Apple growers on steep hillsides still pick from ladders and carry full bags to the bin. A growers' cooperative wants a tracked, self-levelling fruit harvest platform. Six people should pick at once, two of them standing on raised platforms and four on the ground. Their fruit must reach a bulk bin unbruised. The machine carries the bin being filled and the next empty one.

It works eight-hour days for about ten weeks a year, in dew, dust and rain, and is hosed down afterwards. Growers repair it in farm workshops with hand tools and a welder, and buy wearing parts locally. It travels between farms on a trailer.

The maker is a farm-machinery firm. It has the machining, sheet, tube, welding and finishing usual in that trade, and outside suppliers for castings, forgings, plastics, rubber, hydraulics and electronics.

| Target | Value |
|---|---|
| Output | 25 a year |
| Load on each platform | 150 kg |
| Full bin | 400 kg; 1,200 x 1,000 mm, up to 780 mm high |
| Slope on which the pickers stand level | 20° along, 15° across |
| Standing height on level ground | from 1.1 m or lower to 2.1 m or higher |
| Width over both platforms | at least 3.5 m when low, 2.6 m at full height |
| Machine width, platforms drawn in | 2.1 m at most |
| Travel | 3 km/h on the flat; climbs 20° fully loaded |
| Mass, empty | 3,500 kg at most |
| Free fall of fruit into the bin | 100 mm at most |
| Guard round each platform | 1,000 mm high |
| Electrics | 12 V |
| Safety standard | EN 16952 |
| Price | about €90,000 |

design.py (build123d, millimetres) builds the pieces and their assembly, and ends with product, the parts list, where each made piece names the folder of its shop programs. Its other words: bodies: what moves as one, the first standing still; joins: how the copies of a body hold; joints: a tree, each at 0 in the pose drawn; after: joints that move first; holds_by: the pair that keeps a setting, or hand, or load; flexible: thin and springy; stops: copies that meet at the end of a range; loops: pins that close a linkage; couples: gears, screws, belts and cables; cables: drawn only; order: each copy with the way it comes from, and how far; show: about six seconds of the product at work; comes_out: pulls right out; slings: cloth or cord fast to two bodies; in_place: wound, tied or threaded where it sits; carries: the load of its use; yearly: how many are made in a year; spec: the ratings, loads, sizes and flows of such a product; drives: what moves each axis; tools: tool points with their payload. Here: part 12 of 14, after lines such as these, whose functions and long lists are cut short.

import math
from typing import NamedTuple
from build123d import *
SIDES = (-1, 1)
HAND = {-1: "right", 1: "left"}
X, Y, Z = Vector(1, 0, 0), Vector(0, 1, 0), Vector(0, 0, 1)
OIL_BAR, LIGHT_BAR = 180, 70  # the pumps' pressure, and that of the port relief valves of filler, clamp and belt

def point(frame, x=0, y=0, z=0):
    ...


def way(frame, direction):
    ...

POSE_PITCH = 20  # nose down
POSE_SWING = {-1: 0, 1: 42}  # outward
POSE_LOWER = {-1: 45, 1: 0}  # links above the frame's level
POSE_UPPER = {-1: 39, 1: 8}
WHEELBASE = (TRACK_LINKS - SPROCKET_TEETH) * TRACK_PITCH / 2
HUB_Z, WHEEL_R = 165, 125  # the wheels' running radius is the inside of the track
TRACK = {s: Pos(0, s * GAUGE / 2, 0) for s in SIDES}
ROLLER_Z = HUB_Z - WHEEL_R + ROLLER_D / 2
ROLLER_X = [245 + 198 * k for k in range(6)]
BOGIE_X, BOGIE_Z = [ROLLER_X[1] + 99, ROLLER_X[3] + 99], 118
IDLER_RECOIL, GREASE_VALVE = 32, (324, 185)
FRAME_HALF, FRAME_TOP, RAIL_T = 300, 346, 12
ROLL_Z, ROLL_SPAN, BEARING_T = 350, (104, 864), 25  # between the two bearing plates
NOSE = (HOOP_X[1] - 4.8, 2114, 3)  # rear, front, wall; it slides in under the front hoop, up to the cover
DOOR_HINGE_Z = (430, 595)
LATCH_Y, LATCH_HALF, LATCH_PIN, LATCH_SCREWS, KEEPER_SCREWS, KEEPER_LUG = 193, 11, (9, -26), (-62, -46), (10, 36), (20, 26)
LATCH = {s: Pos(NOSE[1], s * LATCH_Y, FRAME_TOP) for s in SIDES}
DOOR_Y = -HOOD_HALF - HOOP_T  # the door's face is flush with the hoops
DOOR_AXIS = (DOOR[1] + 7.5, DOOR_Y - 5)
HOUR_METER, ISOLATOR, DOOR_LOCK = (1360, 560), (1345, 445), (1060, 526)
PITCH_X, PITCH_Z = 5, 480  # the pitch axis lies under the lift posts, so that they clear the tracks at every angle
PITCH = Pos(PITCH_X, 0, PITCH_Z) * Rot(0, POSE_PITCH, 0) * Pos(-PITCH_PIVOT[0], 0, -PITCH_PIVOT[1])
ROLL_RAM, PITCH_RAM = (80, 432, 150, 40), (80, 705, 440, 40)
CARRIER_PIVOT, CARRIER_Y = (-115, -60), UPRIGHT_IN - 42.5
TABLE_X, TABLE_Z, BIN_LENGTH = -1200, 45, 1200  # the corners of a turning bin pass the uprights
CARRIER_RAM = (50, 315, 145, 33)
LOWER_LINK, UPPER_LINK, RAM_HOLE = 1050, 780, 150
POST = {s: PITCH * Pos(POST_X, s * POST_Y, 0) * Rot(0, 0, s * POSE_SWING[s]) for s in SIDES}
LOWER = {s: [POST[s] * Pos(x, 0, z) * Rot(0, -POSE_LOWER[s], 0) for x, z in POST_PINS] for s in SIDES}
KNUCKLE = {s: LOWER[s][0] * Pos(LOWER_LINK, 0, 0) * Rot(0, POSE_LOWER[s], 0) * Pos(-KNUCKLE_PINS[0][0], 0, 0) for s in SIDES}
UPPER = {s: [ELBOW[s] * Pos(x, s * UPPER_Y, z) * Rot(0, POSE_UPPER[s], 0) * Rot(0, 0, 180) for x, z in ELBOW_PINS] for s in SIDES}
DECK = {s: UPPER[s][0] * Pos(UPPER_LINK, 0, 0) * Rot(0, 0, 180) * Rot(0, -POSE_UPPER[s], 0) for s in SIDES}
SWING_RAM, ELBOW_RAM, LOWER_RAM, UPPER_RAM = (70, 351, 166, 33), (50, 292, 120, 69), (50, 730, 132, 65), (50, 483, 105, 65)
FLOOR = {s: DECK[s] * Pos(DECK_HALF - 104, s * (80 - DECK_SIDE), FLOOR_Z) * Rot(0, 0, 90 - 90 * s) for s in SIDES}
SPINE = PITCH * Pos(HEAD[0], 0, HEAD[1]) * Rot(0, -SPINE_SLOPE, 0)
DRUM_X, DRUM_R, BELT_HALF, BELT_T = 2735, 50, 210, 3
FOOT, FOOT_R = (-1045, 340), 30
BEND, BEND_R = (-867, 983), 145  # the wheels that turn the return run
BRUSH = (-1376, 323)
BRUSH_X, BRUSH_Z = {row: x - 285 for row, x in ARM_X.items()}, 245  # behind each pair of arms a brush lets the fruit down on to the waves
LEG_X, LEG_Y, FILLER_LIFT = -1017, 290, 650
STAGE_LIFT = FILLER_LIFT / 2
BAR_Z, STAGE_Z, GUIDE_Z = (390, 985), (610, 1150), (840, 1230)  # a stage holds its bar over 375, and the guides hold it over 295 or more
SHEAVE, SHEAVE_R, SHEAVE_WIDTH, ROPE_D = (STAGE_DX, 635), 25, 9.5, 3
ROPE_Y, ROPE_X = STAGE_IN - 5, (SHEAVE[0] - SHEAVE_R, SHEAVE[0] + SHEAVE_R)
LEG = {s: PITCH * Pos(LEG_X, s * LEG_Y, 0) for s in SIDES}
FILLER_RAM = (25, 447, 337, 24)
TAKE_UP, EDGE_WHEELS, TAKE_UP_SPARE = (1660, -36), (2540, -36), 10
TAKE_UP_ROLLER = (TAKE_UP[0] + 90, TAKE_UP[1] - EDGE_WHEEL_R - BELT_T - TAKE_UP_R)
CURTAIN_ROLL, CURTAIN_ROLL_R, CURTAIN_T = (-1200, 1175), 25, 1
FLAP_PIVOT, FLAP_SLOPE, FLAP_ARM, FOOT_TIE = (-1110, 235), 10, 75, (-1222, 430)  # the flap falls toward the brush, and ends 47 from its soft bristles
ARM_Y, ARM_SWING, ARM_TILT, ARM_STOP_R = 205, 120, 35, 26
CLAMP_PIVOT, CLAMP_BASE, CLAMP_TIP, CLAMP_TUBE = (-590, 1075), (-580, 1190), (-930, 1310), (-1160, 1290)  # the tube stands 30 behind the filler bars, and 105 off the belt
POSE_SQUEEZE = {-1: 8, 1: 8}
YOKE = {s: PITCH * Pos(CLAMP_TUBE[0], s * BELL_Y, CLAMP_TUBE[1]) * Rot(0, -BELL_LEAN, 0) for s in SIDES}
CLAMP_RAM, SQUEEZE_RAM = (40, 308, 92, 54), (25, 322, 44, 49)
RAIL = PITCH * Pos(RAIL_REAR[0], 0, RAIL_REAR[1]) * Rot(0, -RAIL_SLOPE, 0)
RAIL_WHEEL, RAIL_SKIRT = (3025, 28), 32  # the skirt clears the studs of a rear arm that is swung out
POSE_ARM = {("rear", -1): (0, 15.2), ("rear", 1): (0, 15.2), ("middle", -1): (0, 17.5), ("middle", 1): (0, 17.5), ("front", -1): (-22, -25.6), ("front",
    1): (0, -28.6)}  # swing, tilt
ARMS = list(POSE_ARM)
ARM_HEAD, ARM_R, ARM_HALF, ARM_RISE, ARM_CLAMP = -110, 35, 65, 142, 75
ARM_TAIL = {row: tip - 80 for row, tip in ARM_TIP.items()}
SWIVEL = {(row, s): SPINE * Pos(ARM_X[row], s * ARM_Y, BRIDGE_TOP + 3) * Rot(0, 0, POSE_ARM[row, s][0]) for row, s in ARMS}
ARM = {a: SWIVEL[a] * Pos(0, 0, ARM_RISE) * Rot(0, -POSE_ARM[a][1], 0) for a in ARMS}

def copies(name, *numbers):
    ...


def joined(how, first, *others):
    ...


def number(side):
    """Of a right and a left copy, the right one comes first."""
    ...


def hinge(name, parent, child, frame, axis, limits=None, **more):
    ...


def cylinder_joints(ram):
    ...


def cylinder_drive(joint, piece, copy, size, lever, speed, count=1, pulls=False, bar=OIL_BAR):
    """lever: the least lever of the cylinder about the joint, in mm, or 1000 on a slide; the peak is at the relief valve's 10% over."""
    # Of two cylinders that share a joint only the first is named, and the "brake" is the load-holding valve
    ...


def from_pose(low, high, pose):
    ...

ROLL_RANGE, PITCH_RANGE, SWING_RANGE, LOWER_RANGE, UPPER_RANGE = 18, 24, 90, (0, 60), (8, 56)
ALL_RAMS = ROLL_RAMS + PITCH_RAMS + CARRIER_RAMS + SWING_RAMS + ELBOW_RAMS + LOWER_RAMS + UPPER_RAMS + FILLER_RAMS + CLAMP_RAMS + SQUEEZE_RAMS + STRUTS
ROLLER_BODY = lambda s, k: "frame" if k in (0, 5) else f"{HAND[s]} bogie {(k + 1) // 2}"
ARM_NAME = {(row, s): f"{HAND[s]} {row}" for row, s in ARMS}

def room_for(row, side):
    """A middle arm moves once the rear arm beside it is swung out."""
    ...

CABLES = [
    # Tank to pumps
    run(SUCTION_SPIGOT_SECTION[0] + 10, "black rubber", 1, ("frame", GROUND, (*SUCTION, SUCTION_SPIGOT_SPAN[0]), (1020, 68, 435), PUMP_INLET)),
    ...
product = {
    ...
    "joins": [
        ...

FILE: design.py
        *joined("weld", "Upright-2", *copies("Frame tie", 1, 2, 3), "Valve plate-1", "Lower outrigger-2", "Upper outrigger-2", "Outrigger web-2", "Outrigger gusset-2",
            "Upright rib-2"),
        *joined("weld", "Frame tie-1", *copies("Carrier pivot lug", 1, 2), *copies("Pitch pivot lug", 1, 2), *copies("Swing anchor", 1, 2)),
        *joined("weld", "Frame tie-2", *copies("Pitch lug", 1, 2, 3, 4), *copies("Carrier cylinder lug", 1, 2, 3, 4)),
        *joined("weld", "Lower outrigger-1", "Outrigger web-1"),
        *joined("weld", "Lower outrigger-2", "Outrigger web-2"),

        *joined("weld", "Upper outrigger-1", "Outrigger web-1", "Outrigger gusset-1", "Upright rib-1"),
        *joined("weld", "Upper outrigger-2", "Outrigger web-2", "Outrigger gusset-2", "Upright rib-2"),
        *joined("weld", "Carrier cheek-1", "Carrier sole-1", "Link boss-1", "Carrier tie-1", "Ring plate-1"),
        *joined("weld", "Carrier cheek-2", "Carrier sole-1", "Link boss-1", "Carrier tie-1", "Ring plate-1"),
        *joined("weld", "Carrier cheek-3", "Carrier sole-2", "Link boss-2", "Carrier tie-1", "Ring plate-1"),
        *joined("weld", "Carrier cheek-4", "Carrier sole-2", "Link boss-2", "Carrier tie-1", "Ring plate-1"),
        *joined("weld", "Turntable disc-1", *copies("Fork tie", 1, 2)),
        *joined("weld", "Fork tie-1", *copies("Fork", 1, 2)),
        *joined("weld", "Fork tie-2", *copies("Fork", 1, 2)),
        *joined("weld", "Fork-1", "Bin stop-1"),
        *joined("weld", "Fork-2", "Bin stop-2"),
        *joined("weld", "King tube-1", *copies("Post cheek", 1, 2), *copies("Swing lever", 1, 2)),
        *joined("weld", "King tube-2", *copies("Post cheek", 3, 4), *copies("Swing lever", 3, 4)),
        *joined("weld", "Lower link-1", *copies("Link boss", 3, 4), "Hose guard-1", *copies("Closing plate", 1, 2)),
        *joined("weld", "Lower link-2", *copies("Link boss", 5, 6)),
        *joined("weld", "Lower link-3", *copies("Link boss", 7, 8), "Hose guard-2", *copies("Closing plate", 3, 4)),
        *joined("weld", "Lower link-4", *copies("Link boss", 9, 10)),
        *joined("weld", "Knuckle cheek-1", "Knuckle back-1", "Knuckle foot-1", "Knuckle head-1"),
        *joined("weld", "Knuckle cheek-2", "Knuckle back-1", "Knuckle foot-1", "Knuckle head-1"),
        *joined("weld", "Knuckle cheek-3", "Knuckle back-2", "Knuckle foot-2", "Knuckle head-2"),
        *joined("weld", "Knuckle cheek-4", "Knuckle back-2", "Knuckle foot-2", "Knuckle head-2"),
        *joined("weld", "Knuckle back-1", "Knuckle foot-1", "Knuckle head-1"),
        *joined("weld", "Knuckle back-2", "Knuckle foot-2", "Knuckle head-2"),
        *joined("weld", "Strap post-1", "Knuckle head-1", "Knuckle strap-1"),
        *joined("weld", "Strap post-2", "Knuckle head-2", "Knuckle strap-2"),
        *joined("weld", "King tube-3", *copies("Elbow web", 1, 2)),
        *joined("weld", "King tube-4", *copies("Elbow web", 3, 4)),
        *joined("weld", "Elbow web-1", "Elbow cheek-2", "Elbow front-1"),
        *joined("weld", "Elbow web-2", "Elbow cheek-2", "Elbow front-1"),
        *joined("weld", "Elbow web-3", "Elbow cheek-3", "Elbow front-2"),
        *joined("weld", "Elbow web-4", "Elbow cheek-3", "Elbow front-2"),
        *joined("weld", "Elbow cheek-1", "Elbow front-1", "Elbow anchor-1"),
        *joined("weld", "Elbow cheek-2", "Elbow front-1", "Elbow anchor-1"),
        *joined("weld", "Elbow cheek-3", "Elbow front-2", "Elbow anchor-2"),
        *joined("weld", "Elbow cheek-4", "Elbow front-2", "Elbow anchor-2"),
        *joined("weld", "Elbow front-1", "Elbow anchor-1"),
        *joined("weld", "Elbow front-2", "Elbow anchor-2"),
        *joined("weld", "Strap post-3", "Elbow anchor-1", "Elbow strap-1"),
        *joined("weld", "Strap post-4", "Elbow anchor-2", "Elbow strap-2"),
        *joined("weld", "Upper link-1", *copies("Link boss", 11, 12)),
        *joined("weld", "Upper link-2", *copies("Link boss", 13, 14)),
        *joined("weld", "Upper link-3", *copies("Link boss", 15, 16)),
        *joined("weld", "Upper link-4", *copies("Link boss", 17, 18)),
        *joined("weld", "Deck floor-1", "Deck rim-1", *copies("Deck joist", 1, 2, 3), "Rear deck post-1", "Front deck post-1", *copies("Deck cheek", 1, 2)),
        *joined("weld", "Deck floor-2", "Deck rim-2", *copies("Deck joist", 4, 5, 6), "Rear deck post-2", "Front deck post-2", *copies("Deck cheek", 3, 4)),
        *joined("weld", "Deck rim-1", "Rear deck post-1", "Front deck post-1"),
        *joined("weld", "Deck rim-2", "Rear deck post-2", "Front deck post-2"),
        *joined("weld", "Deck sill-1", *copies("Deck joist", 1, 2, 3), "Rear deck post-1", "Front deck post-1", "Toe board-1"),
        *joined("weld", "Deck sill-2", *copies("Deck joist", 4, 5, 6), "Rear deck post-2", "Front deck post-2", "Toe board-2"),
        *joined("weld", "Deck joist-1", "Deck cheek-2"),
        *joined("weld", "Deck joist-2", "Deck cheek-2"),
        *joined("weld", "Deck joist-3", "Deck cheek-2"),
        *joined("weld", "Deck joist-4", "Deck cheek-3"),
        *joined("weld", "Deck joist-5", "Deck cheek-3"),
        *joined("weld", "Deck joist-6", "Deck cheek-3"),
        *joined("weld", "Rear deck post-1", *copies("Deck rail", 1, 2), "Toe board-1"),
        *joined("weld", "Rear deck post-2", *copies("Deck rail", 3, 4), "Toe board-2"),
        *joined("weld", "Front deck post-1", *copies("Deck rail", 1, 2), "Toe board-1"),
        *joined("weld", "Front deck post-2", *copies("Deck rail", 3, 4), "Toe board-2"),
        *joined("weld", "Deck rail-1", "Toe board-1"),
        *joined("weld", "Deck rail-3", "Toe board-2"),
        *joined("weld", "Deck cheek-1", "Deck bracket back-1"),
        *joined("weld", "Deck cheek-2", "Deck bracket back-1"),
        *joined("weld", "Deck cheek-3", "Deck bracket back-2"),
        *joined("weld", "Deck cheek-4", "Deck bracket back-2"),
        *joined("weld", "Left guard rail-1", "Toe rail-2", "Knee rail-2", *copies("Guard lug", 5, 6, 7, 8), "Console tray-2"),
        *joined("weld", "Right guard rail-1", "Toe rail-1", "Knee rail-1", *copies("Guard lug", 1, 2, 3, 4), "Console tray-1"),
        *joined("weld", "Toe rail-1", "Toe band-1"),
        *joined("weld", "Toe rail-2", "Toe band-2"),
        *joined("weld", "Left spine side-1", *copies("Nut plate", 2, 4, 6, 8, 10, 12, 14, 16), "Belt bed-1", "Edge wheel boss-2", *copies("Take-up rail", 3, 4),
            "Spring seat-2", "Motor pad-1", "Splice plate-2"),
        *joined("weld", "Right spine side-1", *copies("Nut plate", 1, 3, 5, 7, 9, 11, 13, 15), "Belt bed-1", "Edge wheel boss-1", *copies("Take-up rail", 1, 2),
            "Spring seat-1", "Bearing pad-1", "Splice plate-1"),
        *joined("weld", "Belly pan-1", "Spine nose-1"),
        *joined("weld", "Head cheek-1", "Bend wheel boss-1", *copies("Guide seat", 1, 2), "Head tie-1", "Jack lug-1", "Saddle-1"),
        *joined("weld", "Head cheek-2", "Bend wheel boss-2", *copies("Guide seat", 3, 4), "Head tie-1", "Jack lug-2", "Filler cylinder boss-2", "Saddle-2"),
        *joined("weld", "Drum shell-1", *copies("Drum hub", 1, 2)),
        *joined("weld", "Foot cheek-1", "Foot beam-1", "Bar block-1", "Lower curtain bar-1", "Foot tie-1"),
        *joined("weld", "Foot cheek-2", "Foot beam-1", "Bar block-2", "Lower curtain bar-1", "Foot tie-1"),
        *joined("weld", "Left stage plate-1", "Filler cylinder boss-1"),
        *joined("weld", "Saddle-1", "Clamp pivot boss-1", "Clamp cylinder boss-1"),
        *joined("weld", "Saddle-2", "Clamp pivot boss-2", "Clamp cylinder boss-2"),
        *joined("weld", "Clamp tube-1", *copies("Clamp arm", 1, 2), *copies("Fork sleeve", 1, 2), *copies("Squeeze anchor", 1, 2, 3, 4)),
        *joined("weld", "Fork sleeve-1", *copies("Post fork", 1, 2)),
        *joined("weld", "Fork sleeve-2", *copies("Post fork", 3, 4)),
        *joined("weld", "Clamp arm-1", "Clamp arm boss-1", "Clamp hub-1"),
        *joined("weld", "Clamp arm-2", "Clamp arm boss-2", "Clamp hub-2"),
        *joined("weld", "Bell post-1", *copies("Bell stub", 1, 2), *copies("Squeeze lug", 1, 2)),
        *joined("weld", "Bell post-2", *copies("Bell stub", 3, 4), *copies("Squeeze lug", 3, 4)),
        *joined("weld", "Bell stub-1", "Bell-1"),
        *joined("weld", "Bell bracket-1", "Bell stub-1", "Bell-1"),
        *joined("weld", "Bell bracket-2", "Bell stub-3", "Bell-2"),
        *joined("weld", "Bell stub-2", "Bell-1", "Bell brace-1"),
        *joined("weld", "Bell stub-3", "Bell-2"),
        *joined("weld", "Bell stub-4", "Bell-2", "Bell brace-2"),
        *joined("weld", "Bell-1", "Bell brace-1", "Bell tongue-1"),
        *joined("weld", "Bell-2", "Bell brace-2", "Bell tongue-2"),
        *joined("weld", "Bin rail-1", *copies("Rail horn", 1, 2), "Rail crossbar-1", *copies("Rail nose", 1, 2), *copies("Rail fin", 1, 2), "Rear mast-1",
            "Front mast-1"),
        *joined("weld", "Rail horn-1", "Rail bow-1"),
        *joined("weld", "Rail horn-2", "Rail bow-2"),
        *joined("weld", "Rail crossbar-1", *copies("Rail bow", 1, 2)),
        *joined("weld", "Rail nose-1", "Rail axle-1"),
        *joined("weld", "Rail nose-2", "Rail axle-1"),
        *joined("weld", "Mast foot-1", "Rear mast-1"),
        *joined("weld", "Mast foot-2", "Front mast-1"),
        *joined("weld", "Arm yoke-1", *copies("Yoke cheek", 1, 2)),
        *joined("weld", "Arm yoke-2", *copies("Yoke cheek", 3, 4)),
        *joined("weld", "Arm yoke-3", *copies("Yoke cheek", 5, 6)),
        *joined("weld", "Arm yoke-4", *copies("Yoke cheek", 7, 8)),
        *joined("weld", "Arm yoke-5", *copies("Yoke cheek", 9, 10)),
        *joined("weld", "Arm yoke-6", *copies("Yoke cheek", 11, 12)),
        *joined("weld", "Rear trough-1", "Rear arm bed-1", "Arm end-1", "Arm spacer-1", "Clamp sleeve-1", *copies("Arm pad", 1, 2), *copies("Arm handle", 1, 2)),
        *joined("weld", "Rear trough-2", "Rear arm bed-2", "Arm end-2", "Arm spacer-2", "Clamp sleeve-2", *copies("Arm pad", 3, 4), *copies("Arm handle", 3, 4)),
        *joined("weld", "Middle trough-1", "Middle arm bed-1", "Arm end-3", "Arm spacer-3", "Clamp sleeve-3", *copies("Arm pad", 5, 6), *copies("Arm handle", 5, 6)),
        *joined("weld", "Middle trough-2", "Middle arm bed-2", "Arm end-4", "Arm spacer-4", "Clamp sleeve-4", *copies("Arm pad", 7, 8), *copies("Arm handle", 7, 8)),
        *joined("weld", "Front trough-1", "Front arm bed-1", "Arm end-5", "Arm spacer-5", "Clamp sleeve-5", *copies("Arm pad", 9, 10), *copies("Arm handle", 9, 10),
            "Strut bar-1"),
        *joined("weld", "Front trough-2", "Front arm bed-2", "Arm end-6", "Arm spacer-6", "Clamp sleeve-6", *copies("Arm pad", 11, 12), *copies("Arm handle", 11, 12),
            "Strut bar-2"),
        *joined("weld", "Oil tank stand-1", "Oil tank rib-1"),
        *joined("weld", "Take-up pan-1", "Pan end-1", *copies("Jack lug", 3, 4)),
        *joined("weld", "Bridge-2", "Apron tray-1", *copies("Apron rib", 1, 2)),
        *joined("weld", "Bridge-3", "Apron tray-2", *copies("Apron rib", 3, 4)),
        *joined("weld", "Bridge-4", "Apron tray-3", *copies("Apron rib", 5, 6)),
        *joined("weld", "Apron tray-1", *copies("Apron rib", 1, 2)),
        *joined("weld", "Apron tray-2", *copies("Apron rib", 3, 4)),
        *joined("weld", "Apron tray-3", *copies("Apron rib", 5, 6)),
        *joined("weld", "Yoke cheek-10", "Strut boss-1"),
        *joined("weld", "Yoke cheek-9", "Strut boss-2"),
        *joined("weld", "Yoke cheek-11", "Strut boss-3"),
        *joined("weld", "Yoke cheek-12", "Strut boss-4"),
        ["Fuel outlet-1", "Fuel tank-1", "snap"],
        ["Fuel outlet-2", "Fuel tank-2", "snap"],
        ["Hose grommet-1", "Hood cover-1", "snap"],
        ["Flanged bush 40x46x50-1", "Roll boss-1", "press"],
        ["Flanged bush 40x46x50-2", "Roll boss-2", "press"],
        ["Flanged bush 40x46x50-3", "Pitch tube-1", "press"],
        ["Flanged bush 40x46x50-4", "Pitch tube-1", "press"],
        ["Bush 25x28x84-1", "Link boss-1", "press"],
        ["Bush 25x28x84-2", "Link boss-2", "press"],
        ["Flanged bush 40x46x50-5", "King tube-1", "press"],
        ["Flanged bush 40x46x50-6", "King tube-1", "press"],
        ["Flanged bush 40x46x50-7", "King tube-2", "press"],
        ["Flanged bush 40x46x50-8", "King tube-2", "press"],
        ["Bush 25x28x84-3", "Link boss-3", "press"],
        ["Bush 25x28x84-4", "Link boss-4", "press"],
        ["Bush 25x28x84-5", "Link boss-5", "press"],
        ["Bush 25x28x84-6", "Link boss-6", "press"],
        ["Bush 25x28x84-7", "Link boss-7", "press"],
        ["Bush 25x28x84-8", "Link boss-8", "press"],
        ["Bush 25x28x84-9", "Link boss-9", "press"],
        ["Bush 25x28x84-10", "Link boss-10", "press"],
        ["Flanged bush 40x46x50-9", "King tube-3", "press"],
        ["Flanged bush 40x46x50-10", "King tube-3", "press"],
        ["Flanged bush 40x46x50-11", "King tube-4", "press"],
        ["Flanged bush 40x46x50-12", "King tube-4", "press"],
        ["Bush 25x28x84-11", "Link boss-11", "press"],
        ["Bush 25x28x84-12", "Link boss-12", "press"],
        ["Bush 25x28x84-13", "Link boss-13", "press"],
        ["Bush 25x28x84-14", "Link boss-14", "press"],
        ["Bush 25x28x84-15", "Link boss-15", "press"],
        ["Bush 25x28x84-16", "Link boss-16", "press"],
        ["Bush 25x28x84-17", "Link boss-17", "press"],
        ["Bush 25x28x84-18", "Link boss-18", "press"],
        ["Flanged bush 20x23x10-1", "Foot cheek-1", "press"],
        ["Flanged bush 20x23x10-2", "Foot cheek-1", "press"],
        ["Flanged bush 20x23x10-3", "Foot cheek-2", "press"],
        ["Flanged bush 20x23x10-4", "Foot cheek-2", "press"],
        ["Flap pad-1", "Level flap-1", "glue"],
        ["Baffle seal-1", "Radiator baffle-1", "glue"],
        ["Spine edging-1", "Right spine side-1", "glue"],
        ["Spine edging-2", "Left spine side-1", "glue"],
        ["Dowel pin 12x24-1", "Bridge-2", "press"],
        ["Dowel pin 12x24-2", "Bridge-2", "press"],
        ["Dowel pin 12x24-3", "Bridge-3", "press"],
        ["Dowel pin 12x24-4", "Bridge-3", "press"],
        ["Dowel pin 12x24-5", "Bridge-4", "press"],
        ["Dowel pin 12x24-6", "Bridge-4", "press"],
        ["Bush 12x14x6-1", "Brush bracket-1", "press"],
        ["Bell facing-1", "Bell-1", "glue"],
        ["Bell facing-2", "Bell-2", "glue"],
        ["Bush 12x14x6-4", "Arm pad-1", "press"],
        ["Bush 12x14x6-5", "Arm pad-4", "press"],
        ["Bush 12x14x6-6", "Arm pad-5", "press"],
        ["Bush 12x14x6-7", "Arm pad-8", "press"],
        ["Bush 12x14x6-8", "Arm pad-10", "press"],
        ["Bush 12x14x6-9", "Arm pad-11", "press"],
        ["Rear arm edging-1", "Rear trough-1", "glue"],
        ["Rear arm edging-2", "Rear trough-2", "glue"],
        ["Middle arm edging-1", "Middle trough-1", "glue"],
        ["Middle arm edging-2", "Middle trough-2", "glue"],
        ["Front arm edging-1", "Front trough-1", "glue"],
        ["Front arm edging-2", "Front trough-2", "glue"],
        ["Arm lining-1", "Rear trough-1", "glue"],
        ["Arm lining-2", "Rear trough-1", "glue"],
        ["Arm lining-3", "Rear trough-2", "glue"],
        ["Arm lining-4", "Rear trough-2", "glue"],
        ["Arm lining-5", "Middle trough-1", "glue"],
        ["Arm lining-6", "Middle trough-1", "glue"],
        ["Arm lining-7", "Middle trough-2", "glue"],
        ["Arm lining-8", "Middle trough-2", "glue"],
        ["Arm lining-9", "Front trough-1", "glue"],
        ["Arm lining-10", "Front trough-1", "glue"],
        ["Arm lining-11", "Front trough-2", "glue"],
        ["Arm lining-12", "Front trough-2", "glue"],
        ["Bush 25x28x40-1", "Bogie boss-1", "press"],
        ["Bush 25x28x40-2", "Bogie boss-1", "press"],
        ["Bush 25x28x40-3", "Bogie boss-2", "press"],
        ["Bush 25x28x40-4", "Bogie boss-2", "press"],
        ["Bush 25x28x40-5", "Bogie boss-3", "press"],
        ["Bush 25x28x40-6", "Bogie boss-3", "press"],
        ["Bush 25x28x40-7", "Bogie boss-4", "press"],
        ["Bush 25x28x40-8", "Bogie boss-4", "press"],
        ["Apron-1", "Apron tray-1", "glue"],
        ["Apron-2", "Apron tray-2", "glue"],
        ["Bush 12x14x6-2", "Brush bracket-3", "press"],
        ["Apron-3", "Apron tray-3", "glue"],
        ["Bush 12x14x6-3", "Brush bracket-5", "press"],
        ["Curtain-1", "Curtain roller-1", "glue"],
    ],
    "joints": [
        # Each idler is pushed out by its grease cylinder until the track is taut, and gives way against its spring when a stone gets in
        *[j for s in SIDES for h in [HAND[s]] for j in (
            hinge(f"{h} track", "frame", f"{h} sprocket", TRACK[s] * Pos(0, 0, HUB_Z), Y),
            {"name": f"{h} recoil", "type": "slide", "on": "frame", "moves": f"{h} idler slide", "at": point(TRACK[s], WHEELBASE, 0, HUB_Z), "axis": X,
                "range": [-IDLER_RECOIL, 0], "holds_by": "load"},
            hinge(f"{h} idler", f"{h} idler slide", f"{h} idler", TRACK[s] * Pos(WHEELBASE, 0, HUB_Z), Y),
            *[hinge(f"{h} bogie {k + 1}", "frame", f"{h} bogie {k + 1}", TRACK[s] * Pos(x, 0, BOGIE_Z), Y, [-3, 3], holds_by="load") for k, x in enumerate(BOGIE_X)],
            *[hinge(f"{h} roller {k + 1}", ROLLER_BODY(s, k), f"{h} roller {k + 1}", TRACK[s] * Pos(x, 0, ROLLER_Z), Y) for k, x in enumerate(ROLLER_X)])],
        hinge("door", "frame", "door", Pos(*DOOR_AXIS, DOOR_HINGE_Z[0]), Z, [0, 110], after={"door lock": 90}, holds_by=["Hinge leaf-1", "Hinge flap-1"]),
        hinge("door lock", "door", "door cam", Pos(DOOR_LOCK[0], DOOR_Y, DOOR_LOCK[1]), Y, [0, 90], holds_by=["Door catch-1", "Lock plug-1"]),
        *[hinge(f"{HAND[s]} latch", "frame", f"{HAND[s]} latch", LATCH[s] * Pos(LATCH_PIN[0], 0, LATCH_PIN[1]), Y, [0, 150],
            holds_by=[f"Latch base-{number(s)}", f"Latch lever-{number(s)}"]) for s in SIDES],
        {"name": "hood nose", "type": "slide", "on": "frame", "moves": "hood nose", "at": (NOSE[1], 0, FRAME_TOP), "axis": X, "range": [0, NOSE[1] - NOSE[0] + 20],
            "comes_out": True, "after": {"right latch": 150, "left latch": 150, "pitch": -POSE_PITCH}},
        hinge("frame roll", "frame", "roll frame", Pos(ROLL_SPAN[0], 0, ROLL_Z), X, [-ROLL_RANGE, ROLL_RANGE]),
        # Moment limiter: from the pitch cylinders' pressures and stroke and the inclinometer, the controller works out the moment that keeps the machine from tipping backward.
        # Under 6 kN m it warns on both consoles and stops travel, belts and outward swing; drawing the booms in and setting the bin down stay free
        hinge("pitch", "roll frame", "pitch frame", Pos(PITCH_X, 0, PITCH_Z), Y, from_pose(-PITCH_RANGE, PITCH_RANGE, POSE_PITCH)),
        hinge("carrier", "pitch frame", "carrier", PITCH * Pos(CARRIER_PIVOT[0], 0, CARRIER_PIVOT[1]), -Y, [0, 25]),
        hinge("turntable", "carrier", "turntable", PITCH * Pos(TABLE_X, 0, TABLE_Z), Z),
        # From the stroke sensors the controller turns the elbow back by as much as the boom swings. It keeps each knuckle 100 above boards and tracks: it lifts
        # the lower links before it levels further, and stops both on a lost signal. Each range is given whole
        # It runs the upper links in step with the lower ones, each at the same share of its range within 5 degrees, so that a deck clears the control box and the arms' handles.
        # While a deck or its rail is beside the spine, the lift runs only with the boom 7 degrees out or more, which leaves a hand's room at the clamping levers
        *[j for s in SIDES for h in [HAND[s]] for j in (
            hinge(f"{h} swing", "pitch frame", f"{h} post", POST[s], s * Z, from_pose(0, SWING_RANGE, POSE_SWING[s])),
            hinge(f"{h} lower lift", f"{h} post", f"{h} lower main link", LOWER[s][0], -Y, from_pose(*LOWER_RANGE, POSE_LOWER[s])),
            hinge(f"{h} lower top link", f"{h} post", f"{h} lower top link", LOWER[s][1], -Y),
            hinge(f"{h} knuckle", f"{h} lower main link", f"{h} knuckle", LOWER[s][0] * Pos(LOWER_LINK, 0, 0), Y),
            hinge(f"{h} elbow", f"{h} knuckle", f"{h} elbow", KNUCKLE[s], -s * Z, from_pose(0, SWING_RANGE, POSE_SWING[s])),
            hinge(f"{h} upper lift", f"{h} elbow", f"{h} upper main link", UPPER[s][0], -Y, from_pose(*UPPER_RANGE, POSE_UPPER[s])),
            hinge(f"{h} upper top link", f"{h} elbow", f"{h} upper top link", UPPER[s][1], -Y),
            hinge(f"{h} deck", f"{h} upper main link", f"{h} deck", DECK[s], -Y))],
        hinge("main belt", "pitch frame", "drum", SPINE * Pos(DRUM_X, 0, 0), -Y),
        hinge("head roller", "pitch frame", "head roller", SPINE, -Y),
        *[hinge(f"{HAND[s]} bend wheel", "pitch frame", f"{HAND[s]} bend wheel", PITCH * Pos(BEND[0], s * 200, BEND[1]), Y) for s in SIDES],
        {"name": "take-up", "type": "slide", "on": "pitch frame", "moves": "take-up", "at": point(SPINE, TAKE_UP[0], 0, TAKE_UP[1]), "axis": way(SPINE, -X),
            "range": [-TAKE_UP_SPARE, FILLER_LIFT + TAKE_UP_SPARE], "holds_by": ["Gas spring tube-1", "Gas spring rod-1"]},
        *[hinge(f"{HAND[s]} edge wheel {k}", body, f"{HAND[s]} edge wheel {k}", SPINE * Pos(x, s * 200, z), Y)
            for k, body, (x, z) in ((1, "take-up", TAKE_UP), (2, "pitch frame", EDGE_WHEELS)) for s in SIDES],
        hinge("take-up roller", "pitch frame", "take-up roller", SPINE * Pos(TAKE_UP_ROLLER[0], 0, TAKE_UP_ROLLER[1]), -Y),
        *[hinge(f"{row} brush", "pitch frame", f"{row} brush", SPINE * Pos(x, 0, BRUSH_Z), Y) for row, x in BRUSH_X.items()],
        *[{"name": name, "type": "slide", "on": parent, "moves": body, "at": point(LEG[s], 0, 0, GUIDE_Z[0]), "axis": way(PITCH, Z), "range": [0, STAGE_LIFT]}
            for name, parent, body, s in (("filler", "pitch frame", "left stage", 1), ("right stage", "pitch frame", "right stage", -1), ("filler foot", "left stage", "filler foot", 1))],
        *[hinge(f"{HAND[s]} sheave", f"{HAND[s]} stage", f"{HAND[s]} sheave", PITCH * Pos(LEG_X + SHEAVE[0], s * ROPE_Y, SHEAVE[1]), Y) for s in SIDES],
        hinge("curtain roller", "pitch frame", "curtain roller", PITCH * Pos(CURTAIN_ROLL[0], 0, CURTAIN_ROLL[1]), -Y),
        hinge("foot roller", "filler foot", "foot roller", PITCH * Pos(FOOT[0], 0, FOOT[1]), -Y),
        hinge("brush", "filler foot", "brush", PITCH * Pos(BRUSH[0], 0, BRUSH[1]), -Y),
        hinge("flap", "filler foot", "flap", PITCH * Pos(FLAP_PIVOT[0], 0, FLAP_PIVOT[1]), Y, [0, 8], holds_by="load"),
        # The clamp takes an empty bin off the rail and holds it ready; the crew hands it down on to the forks
        # By their stroke sensors, the clamp leaves its rest only while the filler's foot has risen less than 100, and the foot passes 100 only while the clamp is at rest
        hinge("clamp", "pitch frame", "clamp", PITCH * Pos(CLAMP_PIVOT[0], 0, CLAMP_PIVOT[1]), Y, [-3, 28]),
        *[hinge(f"{HAND[s]} squeeze", "clamp", f"{HAND[s]} bell", YOKE[s], -s * X, from_pose(-4, 12, POSE_SQUEEZE[s])) for s in SIDES],
        *[hinge(f"{HAND[s]} rail wheel", "pitch frame", f"{HAND[s]} rail wheel", RAIL * Pos(RAIL_WHEEL[0], s * 100, RAIL_WHEEL[1]), Y) for s in SIDES],
        *[j for k, a in enumerate(ARMS, 1) for n in [ARM_NAME[a]] for j in (
            hinge(f"{n} swing", "pitch frame", f"{n} yoke", SWIVEL[a], a[1] * Z, from_pose(0, ARM_SWING, abs(POSE_ARM[a][0])), after=room_for(*a),
                holds_by=[f"Friction disc-{k}", f"Arm yoke-{k}"]),
            hinge(f"{n} tilt", f"{n} yoke", f"{n} arm", ARM[a], -Y, from_pose(-ARM_TILT, ARM_TILT, POSE_ARM[a][1]), after={**room_for(*a),
                f"{n} swing": 80 - abs(POSE_ARM[a][0])}, holds_by=[f"Arm lining-{2 * k - 1}", f"Yoke cheek-{2 * k - 1}"]),
            hinge(f"{n} belt", f"{n} arm", f"{n} roller", ARM[a] * Pos(ARM_HEAD, 0, 0), -Y),
            hinge(f"{n} tail", f"{n} arm", f"{n} tail", ARM[a] * Pos(ARM_TAIL[a[0]], 0, 0), -Y))],
        *[j for ram in ALL_RAMS for j in cylinder_joints(ram)],
    ],
    "loops": [
        *[{"between": [f"{ram.name} rod", ram.to], "at": ram.tip, "axis": ram.axis} for ram in ALL_RAMS],
        *[{"between": [f"{HAND[s]} lower top link", f"{HAND[s]} knuckle"], "at": point(LOWER[s][1], LOWER_LINK), "axis": way(POST[s], Y)} for s in SIDES],
        *[{"between": [f"{HAND[s]} upper top link", f"{HAND[s]} deck"], "at": point(UPPER[s][1], UPPER_LINK), "axis": Y} for s in SIDES],
    ],
    "couples": [
        *[{"follows": f"{HAND[s]} idler", "drive": f"{HAND[s]} track", "between": [f"Idler-{number(s)}", f"Sprocket-{number(s)}"],
            "belt": f"Rubber track-{number(s)}"} for s in SIDES],
        {"follows": "head roller", "drive": "main belt", "between": ["Head roller-1", "Drum shell-1"], "belt": "Wave belt-1"},
        {"follows": "foot roller", "drive": "main belt", "between": ["Foot roller-1", "Drum shell-1"], "belt": "Wave belt-1"},
        {"follows": "brush", "drive": "foot roller", "between": ["Pulley-2", "Pulley-1"], "belt": "Brush belt-1", "crossed": True},
        {"follows": "filler foot", "drive": "filler", "ratio": 1, "cable": True},
        {"follows": "right stage", "drive": "filler foot", "ratio": 1, "cable": True},
        *[{"follows": f"{ARM_NAME[row, s]} tail", "drive": f"{ARM_NAME[row, s]} belt", "between": [f"Tail roller-{k}", f"Arm roller-{k}"],
            "belt": f"{row.capitalize()} arm belt-{number(s)}"} for k, (row, s) in enumerate(ARMS, 1)],
    ],
    "stops": [{"joint": f"{ARM_NAME[a]} swing", "at": at, "between": [f"Arm yoke-{k}",
        f"Dowel pin 12x24-{k}"]} for k, a in enumerate(ARMS, 1) for at in from_pose(0, ARM_SWING, abs(POSE_ARM[a][0]))],
    "slings": [["Curtain-1", "curtain roller", "filler foot"]],
    "drives": [
        # The torque is that of the low gear, at 1.7 km/h, and the speed that of the high gear, 3.4 km/h
        *[{"joint": f"{HAND[s]} track", "by": [f"Travel motor-{number(s)}", f"Drive hub-{number(s)}"],
            "rated": 1400, "peak": 1800, "speed": 394, "brake": True} for s in SIDES],
        cylinder_drive("frame roll", "Roll cylinder", 1, ROLL_RAM, 180, 4, pulls=True),
        cylinder_drive("pitch", "Pitch cylinder", 1, PITCH_RAM, 415, 5, count=2, pulls=True),
        cylinder_drive("carrier", "Carrier cylinder", 1, CARRIER_RAM, 265, 6, count=2, pulls=True),
        {"joint": "turntable", "by": ["Slew drive-1", "Slew ring-1"], "rated": 400, "peak": 600, "speed": 36, "brake": True},  # the "brake" is the self-locking worm
        *[d for s in SIDES for h in [HAND[s]] for d in (
            cylinder_drive(f"{h} swing", "Swing cylinder", number(s), SWING_RAM, 78, 8, pulls=True),
            cylinder_drive(f"{h} elbow", "Elbow cylinder", number(s), ELBOW_RAM, 55, 8, pulls=True),
            cylinder_drive(f"{h} lower lift", "Lower lift cylinder", number(s), LOWER_RAM, 120, 6),  # its lever is least where the load's is least
            cylinder_drive(f"{h} upper lift", "Upper lift cylinder", number(s), UPPER_RAM, 110, 6))],
        {"joint": "main belt", "by": ["Belt motor-1", "Belt motor shaft-1"], "rated": 80, "peak": 100, "speed": 200},
        *[{"joint": f"{row} brush", "by": [f"Gear motor-{k}", f"Gear motor shaft-{k}"], "rated": 4, "peak": 12, "speed": 360} for k, row in enumerate(BRUSH_X, 1)],
        cylinder_drive("filler", "Filler cylinder", 1, FILLER_RAM, 1000, 25, pulls=True, bar=LIGHT_BAR),
        cylinder_drive("clamp", "Clamp cylinder", 1, CLAMP_RAM, 75, 10, count=2, pulls=True, bar=LIGHT_BAR),
        *[cylinder_drive(f"{HAND[s]} squeeze", "Squeeze cylinder", number(s), SQUEEZE_RAM, 118, 5, pulls=True, bar=LIGHT_BAR) for s in SIDES],
        *[{"joint": f"{ARM_NAME[a]} belt", "by": [f"Gear motor-{k}", f"Gear motor shaft-{k}"], "rated": 4, "peak": 12, "speed": 360} for k, a in enumerate(ARMS, 4)],
    ],
    "tools": [*[{"on": f"Deck floor-{number(s)}", "at": FLOOR[s].position, "payload_kg": 150} for s in SIDES], {"on": "Turntable disc-1",
        "at": point(PITCH, TABLE_X, 0, 165), "payload_kg": 400}],
    "carries": [*[{"on": [f"Deck floor-{number(s)}"], "newtons": 1500} for s in SIDES], {"on": copies("Fork", 1, 2), "newtons": 4000}],
    "cables": CABLES,
    "order": [
        {"group": "chassis", "steps": [
            {"put": ["Cross member-1"]},
            {"put": ["Chassis floor-1"], "from": [1, 0, 0], "travel": 30},
            {"put": ["Cross member-2"], "from": [1, 0, 0], "travel": 30},
            {"put": ["Chassis floor-2"], "from": [1, 0, 0], "travel": 30},
            {"put": ["Cross member-3"], "from": [1, 0, 0], "travel": 30},
            {"put": ["Right frame rail-1"], "from": [0, -1, 0], "travel": 170},
            {"put": ["Left frame rail-1"], "from": [0, 1, 0], "travel": 170},
            {"put": ["Rear bearing plate-1"], "from": [-1, 0, 0], "travel": 40},
            {"put": ["Front bearing plate-1"], "from": [0, 0, 1], "travel": 120},
            {"put": ["Roll anchor-1", "Roll anchor-2"], "from": [0, 0, 1], "travel": 120},
            {"put": ["Engine tray-1"], "from": [0, 0, 1], "travel": 170},
            {"put": ["Bumper-1"], "from": [1, 0, 0], "travel": 130},
            {"put": ["Inner beam wall-1"], "from": [0, -1, 0], "travel": 30},
            {"put": ["Inner beam wall-2"], "from": [0, 1, 0], "travel": 30},
            {"put": ["Beam top-1"], "from": [0, 0, 1], "travel": 70},
            {"put": ["Outer beam wall-1"], "from": [0, 0, -1], "travel": 30},
            {"put": ["Beam top-2"], "from": [0, 0, 1], "travel": 70},
            {"put": ["Outer beam wall-2"], "from": [0, 0, -1], "travel": 30},
            {"put": ["Grease lug-1", "Grease lug-2"], "from": [0, 0, -1], "travel": 180},
            {"put": ["Beam bulkhead-1"], "from": [-1, 0, 0], "travel": 320},
            {"put": ["Beam bulkhead-2"], "from": [1, 0, 0], "travel": 440},
            {"put": ["Beam bulkhead-3"], "from": [-1, 0, 0], "travel": 320},
            {"put": ["Beam bulkhead-4"], "from": [1, 0, 0], "travel": 440},
            {"put": ["Bogie boss-1", "Bogie boss-2", "Bogie boss-3", "Bogie boss-4"], "from": [0, 1, 0], "travel": 1300},
            {"put": ["Roller pad-1", "Roller pad-2"], "from": [-1, 0, 0], "travel": 420},
            {"put": ["Roller pad-3", "Roller pad-4"], "from": [1, 0, 0], "travel": 370},
            {"put": ["Roller pad-5", "Roller pad-6"], "from": [-1, 0, 0], "travel": 420},
            {"put": ["Roller pad-7", "Roller pad-8"], "from": [1, 0, 0], "travel": 370},
            {"put": copies("Idler guide", 1, 2, 3, 4, 5, 6, 7, 8), "from": [0, 0, 1], "travel": 180},
            {"put": copies("Motor cradle", 1, 2), "from": [-1, 0, 0], "travel": 320},
            {"put": copies("Nose runner", 1, 2), "from": [0, 0, 1], "travel": 80},
        ]},
        {"put": ["@chassis"]},
        {"put": ["Bush 25x28x40-1", "Bush 25x28x40-3"], "from": [0, -1, 0], "travel": 60},
        {"put": ["Bush 25x28x40-2", "Bush 25x28x40-4"], "path": [[0, 45, 0], [0, 0, -100]]},
        {"put": ["Bush 25x28x40-5", "Bush 25x28x40-7"], "path": [[0, -45, 0], [0, 0, -100]]},
        {"put": ["Bush 25x28x40-6", "Bush 25x28x40-8"], "from": [0, 1, 0], "travel": 60},
        {"put": ["Grease valve-1"], "from": [0, -1, 0], "travel": 80},
        {"put": ["Grease valve-2"], "from": [0, 1, 0], "travel": 80},
        {"put": ["Track roller shaft-1", "Track roller-1"], "from": [0, 0, -1], "travel": 100},
        {"put": ["Track roller shaft-2", "Track roller-2"], "from": [0, 0, -1], "travel": 100},
        {"put": ["Track roller shaft-3", "Track roller-3"], "from": [0, 0, -1], "travel": 100},
        {"put": ["Track roller shaft-4", "Track roller-4"], "from": [0, 0, -1], "travel": 100},
        {"put": ["Bogie plate-1"], "from": [0, -1, 0], "travel": 30},
        {"put": ["Washer M16-1"], "from": [0, 0, 1], "travel": 190},
        {"put": ["Track roller shaft-5", "Track roller-5"], "from": [0, 0, -1], "travel": 100},
        {"put": ["Washer M16-3"], "from": [0, 0, 1], "travel": 190},
        {"put": ["Track roller shaft-6", "Track roller-6"], "from": [0, 0, -1], "travel": 100},
        {"put": ["Bogie plate-3"], "from": [0, -1, 0], "travel": 30},
        {"put": ["Washer M16-5"], "from": [0, 0, 1], "travel": 190},
        {"put": ["Track roller shaft-7", "Track roller-7"], "from": [0, 0, -1], "travel": 100},
        {"put": ["Washer M16-7"], "from": [0, 0, 1], "travel": 190},
        {"put": ["Track roller shaft-8", "Track roller-8"], "from": [0, 0, -1], "travel": 100},
        {"put": ["Bogie plate-5"], "from": [0, 0, -1], "travel": 120},
        {"put": ["Washer M16-9"], "from": [0, 1, 0], "travel": 220},
        {"put": ["Track roller shaft-9", "Track roller-9"], "from": [0, 0, -1], "travel": 100},
        {"put": ["Washer M16-11"], "from": [0, 1, 0], "travel": 220},
        {"put": ["Track roller shaft-10", "Track roller-10"], "from": [0, 0, -1], "travel": 100},
        {"put": ["Bogie plate-7"], "from": [0, 0, -1], "travel": 120},
        {"put": ["Washer M16-13"], "from": [0, 1, 0], "travel": 220},
        {"put": ["Track roller shaft-11", "Track roller-11"], "from": [0, 0, -1], "travel": 100},
        {"put": ["Washer M16-15"], "from": [0, 1, 0], "travel": 220},
        {"put": ["Track roller shaft-12", "Track roller-12"], "from": [0, 0, -1], "travel": 100},
        {"put": ["Bolt M16x30-1"], "from": [0, -1, 0], "travel": 50},
        {"put": ["Bolt M16x30-2"], "path": [[0, 44, 0], [30, 0, 0]]},
        {"put": ["Bolt M16x30-3"], "from": [0, -1, 0], "travel": 50},
        {"put": ["Bolt M16x30-4"], "path": [[0, 44, 0], [30, 0, 0]]},
        {"put": ["Bolt M16x30-5"], "path": [[0, -44, 0], [30, 0, 0]]},
        {"put": ["Bolt M16x30-6"], "from": [0, 1, 0], "travel": 50},
        {"put": ["Bolt M16x30-7"], "path": [[0, -44, 0], [30, 0, 0]]},
        {"put": ["Bolt M16x30-8"], "from": [0, 1, 0], "travel": 50},
        {"put": ["Bogie plate-2", "Bogie plate-4"], "from": [0, 0, -1], "travel": 120},
        {"put": ["Bogie plate-6", "Bogie plate-8"], "from": [0, 1, 0], "travel": 30},
        {"put": ["Washer M16-2", "Washer M16-4", "Washer M16-6", "Washer M16-8"], "from": [0, 0, -1], "travel": 70},
        {"put": ["Washer M16-10", "Washer M16-12", "Washer M16-14", "Washer M16-16"], "from": [0, 0, 1], "travel": 190},

        {"put": ["Bolt M16x35-1"], "from": [0, -1, 0], "travel": 50},
        {"put": ["Bolt M16x35-2"], "path": [[0, 49, 0], [840, 0, 0]]},
        {"put": ["Bolt M16x35-3"], "from": [0, -1, 0], "travel": 50},
        {"put": ["Bolt M16x35-4"], "path": [[0, 49, 0], [640, 0, 0]]},
        {"put": ["Bolt M16x35-5"], "from": [0, -1, 0], "travel": 50},
        {"put": ["Bolt M16x35-6"], "path": [[0, 49, 0], [440, 0, 0]]},
        {"put": ["Bolt M16x35-7"], "from": [0, -1, 0], "travel": 50},
        {"put": ["Bolt M16x35-8"], "path": [[0, 49, 0], [250, 0, 0]]},
        {"put": ["Bolt M16x35-9"], "path": [[0, -49, 0], [840, 0, 0]]},
        {"put": ["Bolt M16x35-10"], "from": [0, 1, 0], "travel": 50},
        {"put": ["Bolt M16x35-11"], "path": [[0, -49, 0], [640, 0, 0]]},
        {"put": ["Bolt M16x35-12"], "from": [0, 1, 0], "travel": 50},
        {"put": ["Bolt M16x35-13"], "path": [[0, -49, 0], [440, 0, 0]]},
        {"put": ["Bolt M16x35-14"], "from": [0, 1, 0], "travel": 50},
        {"put": ["Bolt M16x35-15"], "path": [[0, -49, 0], [250, 0, 0]]},
        {"put": ["Bolt M16x35-16"], "from": [0, 1, 0], "travel": 50},
        {"put": ["Pin 25x224-1", "Pin 25x224-2"], "from": [0, -1, 0], "travel": 250},
        {"put": ["Pin 25x224-3", "Pin 25x224-4"], "from": [0, 1, 0], "travel": 250},
        {"put": ["Circlip 25-1"], "path": [[0, 7, 0], [-44.5, 0, -122.2]]},
        {"put": ["Circlip 25-2"], "path": [[0, 7, 0], [-44.5, 0, -122.2]]},
        {"put": ["Circlip 25-3"], "path": [[0, -7, 0], [-44.5, 0, -122.2]]},
        {"put": ["Circlip 25-4"], "path": [[0, -7, 0], [-44.5, 0, -122.2]]},
        {"put": ["Track tensioner-1", "Track tensioner rod-1"], "from": [1, 0, 0], "travel": 440},
        {"put": ["Track tensioner-2", "Track tensioner rod-2"], "from": [1, 0, 0], "travel": 440},
        {"put": copies("Circlip 25", 5, 6), "path": [[-7, 0, 0], [0, 0, -130]]},
        {"group": "right idler yoke", "steps": [
            {"put": ["Idler yoke-1"]},
            {"put": ["Idler slide-1", "Idler slide-2"], "from": [1, 0, 0], "travel": 30},
        ]},
        {"put": ["@right idler yoke"], "from": [1, 0, 0], "travel": 210},
        {"group": "left idler yoke", "steps": [
            {"put": ["Idler yoke-2"]},
            {"put": ["Idler slide-3", "Idler slide-4"], "from": [1, 0, 0], "travel": 30},
        ]},
        {"put": ["@left idler yoke"], "from": [1, 0, 0], "travel": 210},
        {"put": copies("Circlip 25", 7, 8), "from": [1, 0, 0], "travel": 210},
        {"put": ["Idler shaft-1", "Idler-1"], "from": [1, 0, 0], "travel": 180},
        {"put": ["Idler shaft-2", "Idler-2"], "from": [1, 0, 0], "travel": 180},
        {"put": ["Shoulder screw 20x30-1"], "from": [0, -1, 0], "travel": 70},
        {"put": ["Shoulder screw 20x30-2"], "path": [[0, 64, 0], [30, 0, 0]]},
        {"put": ["Shoulder screw 20x30-3"], "path": [[0, -64, 0], [30, 0, 0]]},
        {"put": ["Shoulder screw 20x30-4"], "from": [0, 1, 0], "travel": 70},
        {"put": ["Travel motor-1", "Drive hub-1"], "from": [0, -1, 0], "travel": 90},
        {"put": ["Travel motor-2", "Drive hub-2"], "from": [0, 1, 0], "travel": 90},
        {"put": ["Bolt M12x30-1"], "path": [[0, 90, 0], [0, 0, -140]]},
        {"put": ["Bolt M12x30-2"], "path": [[0, 90, 0], [0, 0, 140]]},
        {"put": ["Bolt M12x30-3"], "path": [[0, 90, 0], [-220, 0, 0]]},
        {"put": ["Bolt M12x30-4"], "path": [[0, 90, 0], [-220, 0, 0]]},
        {"put": ["Bolt M12x30-5"], "path": [[0, 90, 0], [-220, 0, 0]]},
        {"put": ["Bolt M12x30-6"], "path": [[0, 90, 0], [0, 0, -140]]},
        {"put": ["Bolt M12x30-7"], "path": [[0, -90, 0], [0, 0, -140]]},
        {"put": ["Bolt M12x30-8"], "path": [[0, -90, 0], [0, 0, 140]]},
        {"put": ["Bolt M12x30-9"], "path": [[0, -90, 0], [-220, 0, 0]]},
        {"put": ["Bolt M12x30-10"], "path": [[0, -90, 0], [-220, 0, 0]]},
        {"put": ["Bolt M12x30-11"], "path": [[0, -90, 0], [-220, 0, 0]]},
        {"put": ["Bolt M12x30-12"], "path": [[0, -90, 0], [0, 0, -140]]},
        {"put": ["Sprocket-1"], "from": [0, -1, 0], "travel": 170},
        {"put": ["Sprocket-2"], "from": [0, 1, 0], "travel": 170},
        {"put": copies("Cap screw M12x35", 1, 2, 3, 4, 5, 6), "from": [0, -1, 0], "travel": 190},
        {"put": copies("Cap screw M12x35", 7, 8, 9, 10, 11, 12), "from": [0, 1, 0], "travel": 180},
        {"put": ["Motor guard-1", "Motor guard-2"], "from": [-1, 0, 0], "travel": 340},
        {"put": ["Bolt M8x20-1"], "path": [[0, 30, 0], [0, 0, 30]]},
        {"put": ["Bolt M8x20-2"], "path": [[0, 30, 0], [0, 0, 30]]},
        {"put": ["Bolt M8x20-3"], "path": [[0, 30, 0], [0, 0, 120]]},
        {"put": ["Bolt M8x20-4"], "path": [[0, -30, 0], [0, 0, 30]]},
        {"put": ["Bolt M8x20-5"], "path": [[0, -30, 0], [0, 0, 30]]},
        {"put": ["Bolt M8x20-6"], "path": [[0, -30, 0], [0, 0, 120]]},
        {"put": ["Rubber track-1"], "in_place": "wound"},
        {"put": ["Rubber track-2"], "in_place": "wound"},
        {"group": "right running board", "steps": [
            {"put": ["Right running board-1"]},
            {"put": ["Step hanger-1"], "from": [-1, 0, 0], "travel": 270},
            {"put": ["Step-1"], "from": [1, 0, 0], "travel": 1250},
            {"put": ["Step hanger-2"], "from": [1, 0, 0], "travel": 600},
            {"put": ["Tank cleat-1", "Tank cleat-2"], "from": [-1, 0, 0], "travel": 240},
            {"put": ["Tank cleat-3"], "from": [0, 1, 0], "travel": 30},
            {"put": ["Tank cleat-4"], "from": [0, 0, 1], "travel": 30},
        ]},
        {"put": ["@right running board"], "from": [0, -1, 0], "travel": 380},
        {"group": "left running board", "steps": [
            {"put": ["Left running board-1"]},
            {"put": ["Step hanger-3"], "from": [-1, 0, 0], "travel": 270},
            {"put": ["Step-2"], "from": [1, 0, 0], "travel": 1250},
            {"put": ["Step hanger-4"], "from": [1, 0, 0], "travel": 600},
            {"put": ["Tank cleat-5", "Tank cleat-6"], "from": [-1, 0, 0], "travel": 240},
            {"put": ["Tank cleat-7"], "from": [0, -1, 0], "travel": 30},
            {"put": ["Tank cleat-8"], "from": [0, 0, 1], "travel": 30},
        ]},
        {"put": ["@left running board"], "from": [0, 1, 0], "travel": 380},
        {"put": copies("Bolt M10x20", 1, 2, 3, 4, 5, 6), "from": [0, 0, 1], "travel": 40},
        {"group": "right ladder", "steps": [
            {"put": ["Foot plate-1"]},
            {"put": ["Foot plate edge-1"], "from": [0, -1, 0], "travel": 60},
            {"put": ["Foot plate bearer-1"], "from": [1, 0, 0], "travel": 60},
            {"put": ["Ladder stile-1", "Ladder stile-2"], "from": [0, -0.2045, 0.9789], "travel": 30},
            {"put": ["Ladder rung-1"], "from": [0, 1, 0], "travel": 80},
            {"put": ["Ladder rung-2"], "from": [0, 0, -1], "travel": 420},
            {"put": ["Ladder top rail-1"], "from": [0, 0, 1], "travel": 30},
            {"put": ["Rail cap-1"], "from": [-1, 0, 0], "travel": 30},
            {"put": ["Rail cap-2"], "from": [1, 0, 0], "travel": 50},
        ]},
        {"put": ["@right ladder"], "from": [1, 0, 0], "travel": 320},
        {"group": "left ladder", "steps": [
            {"put": ["Foot plate-2"]},
            {"put": ["Foot plate edge-2"], "from": [0, 1, 0], "travel": 60},
            {"put": ["Foot plate bearer-2"], "from": [1, 0, 0], "travel": 60},
            {"put": ["Ladder stile-3", "Ladder stile-4"], "from": [0, 0.2045, 0.9789], "travel": 30},
            {"put": ["Ladder rung-3"], "from": [0, -1, 0], "travel": 80},
            {"put": ["Ladder rung-4"], "from": [0, 0, -1], "travel": 420},
            {"put": ["Ladder top rail-2"], "from": [0, 0, 1], "travel": 30},
            {"put": ["Rail cap-3"], "from": [-1, 0, 0], "travel": 30},
            {"put": ["Rail cap-4"], "from": [1, 0, 0], "travel": 50},
        ]},
        {"put": ["@left ladder"], "from": [1, 0, 0], "travel": 320},
        {"put": copies("Cap screw M10x30", 1, 2, 3, 4), "from": [0, 0, 1], "travel": 40},
        {"put": ["Battery-1"], "from": [0, 0, 1], "travel": 100},
        {"put": ["Bolt M8x20-9"], "from": [0, 0, 1], "travel": 220},
        {"group": "power unit", "steps": [
            {"put": ["Engine-1"]},
            {"put": ["Pump stack-1"], "from": [-1, 0, 0], "travel": 30},
            {"put": ["Cap screw M10x30-5"], "from": [-1, 0, 0], "travel": 320},
            {"put": ["Cap screw M10x30-6"], "path": [[-40, 0, 0], [0, 0, 100]]},
        ]},
        {"put": ["@power unit"], "from": [0, 0, 1], "travel": 160},
        {"put": ["Bolt M12x30-13", "Bolt M12x30-14", "Bolt M12x30-15", "Bolt M12x30-16"], "from": [0, 0, 1], "travel": 590},
        {"group": "tank unit", "steps": [
            {"group": "oil tank", "steps": [
                {"put": ["Oil tank shell-1"]},
                {"put": ["Oil tank end-1"], "from": [-1, 0, 0], "travel": 30},
                {"put": ["Oil tank end-2"], "from": [1, 0, 0], "travel": 30},
                {"put": ["Oil tank lid-1"], "from": [0, 0, 1], "travel": 30},
                {"put": ["Oil tank stand-1"], "from": [0, 1, 0], "travel": 180},
                {"put": ["Oil tank rib-1"], "from": [0, 1, 0], "travel": 150},
                {"put": ["Oil tank leg-1"], "from": [0, 0, -1], "travel": 30},
                {"put": ["Suction spigot-1"], "from": [0, 0, -1], "travel": 30},
                {"put": ["Drain boss-1"], "from": [0, 0, -1], "travel": 70},
            ]},
            {"put": ["@oil tank"]},
            {"put": ["Return filter-1"], "from": [0, 0, 1], "travel": 170},
            {"put": ["Oil filler-1"], "from": [0, 0, 1], "travel": 250},
            {"put": ["Drain plug-1"], "from": [0, 0, -1], "travel": 60},
            {"put": ["Bolt M6x16-5", "Bolt M6x16-6", "Bolt M6x16-7", "Bolt M6x16-8"], "from": [0, 0, 1], "travel": 60},
            {"put": ["Travel valve-1"], "from": [0, 1, 0], "travel": 150},
            {"put": ["Bolt M8x20-11", "Bolt M8x20-12"], "path": [[0, -25, 0], [0, 0, -190]]},
        ]},
        {"put": ["@tank unit"], "from": [0, 0, 1], "travel": 210},
        {"put": ["Bolt M8x20-15"], "from": [0, 0, 1], "travel": 630},
        {"group": "rear hood", "steps": [
            {"group": "hood back", "steps": [
                {"put": ["Rear hood band-1"]},
                {"put": ["Hood back-1"], "from": [-1, 0, 0], "travel": 30},
            ]},
            {"put": ["@hood back"]},
            {"put": ["Hood hoop-2"], "from": [1, 0, 0], "travel": 60},
            {"put": ["Tapping screw 4.8x13-5", "Tapping screw 4.8x13-6"], "from": [0, -1, 0], "travel": 80},
            {"put": ["Tapping screw 4.8x13-7", "Tapping screw 4.8x13-8"], "from": [0, 1, 0], "travel": 80},
        ]},
        {"put": ["@rear hood"], "from": [0, 0, 1], "travel": 550},
        {"put": ["Roll cylinder barrel-1", "Roll cylinder rod-1"], "from": [0, -0.198, 0.9802], "travel": 140},
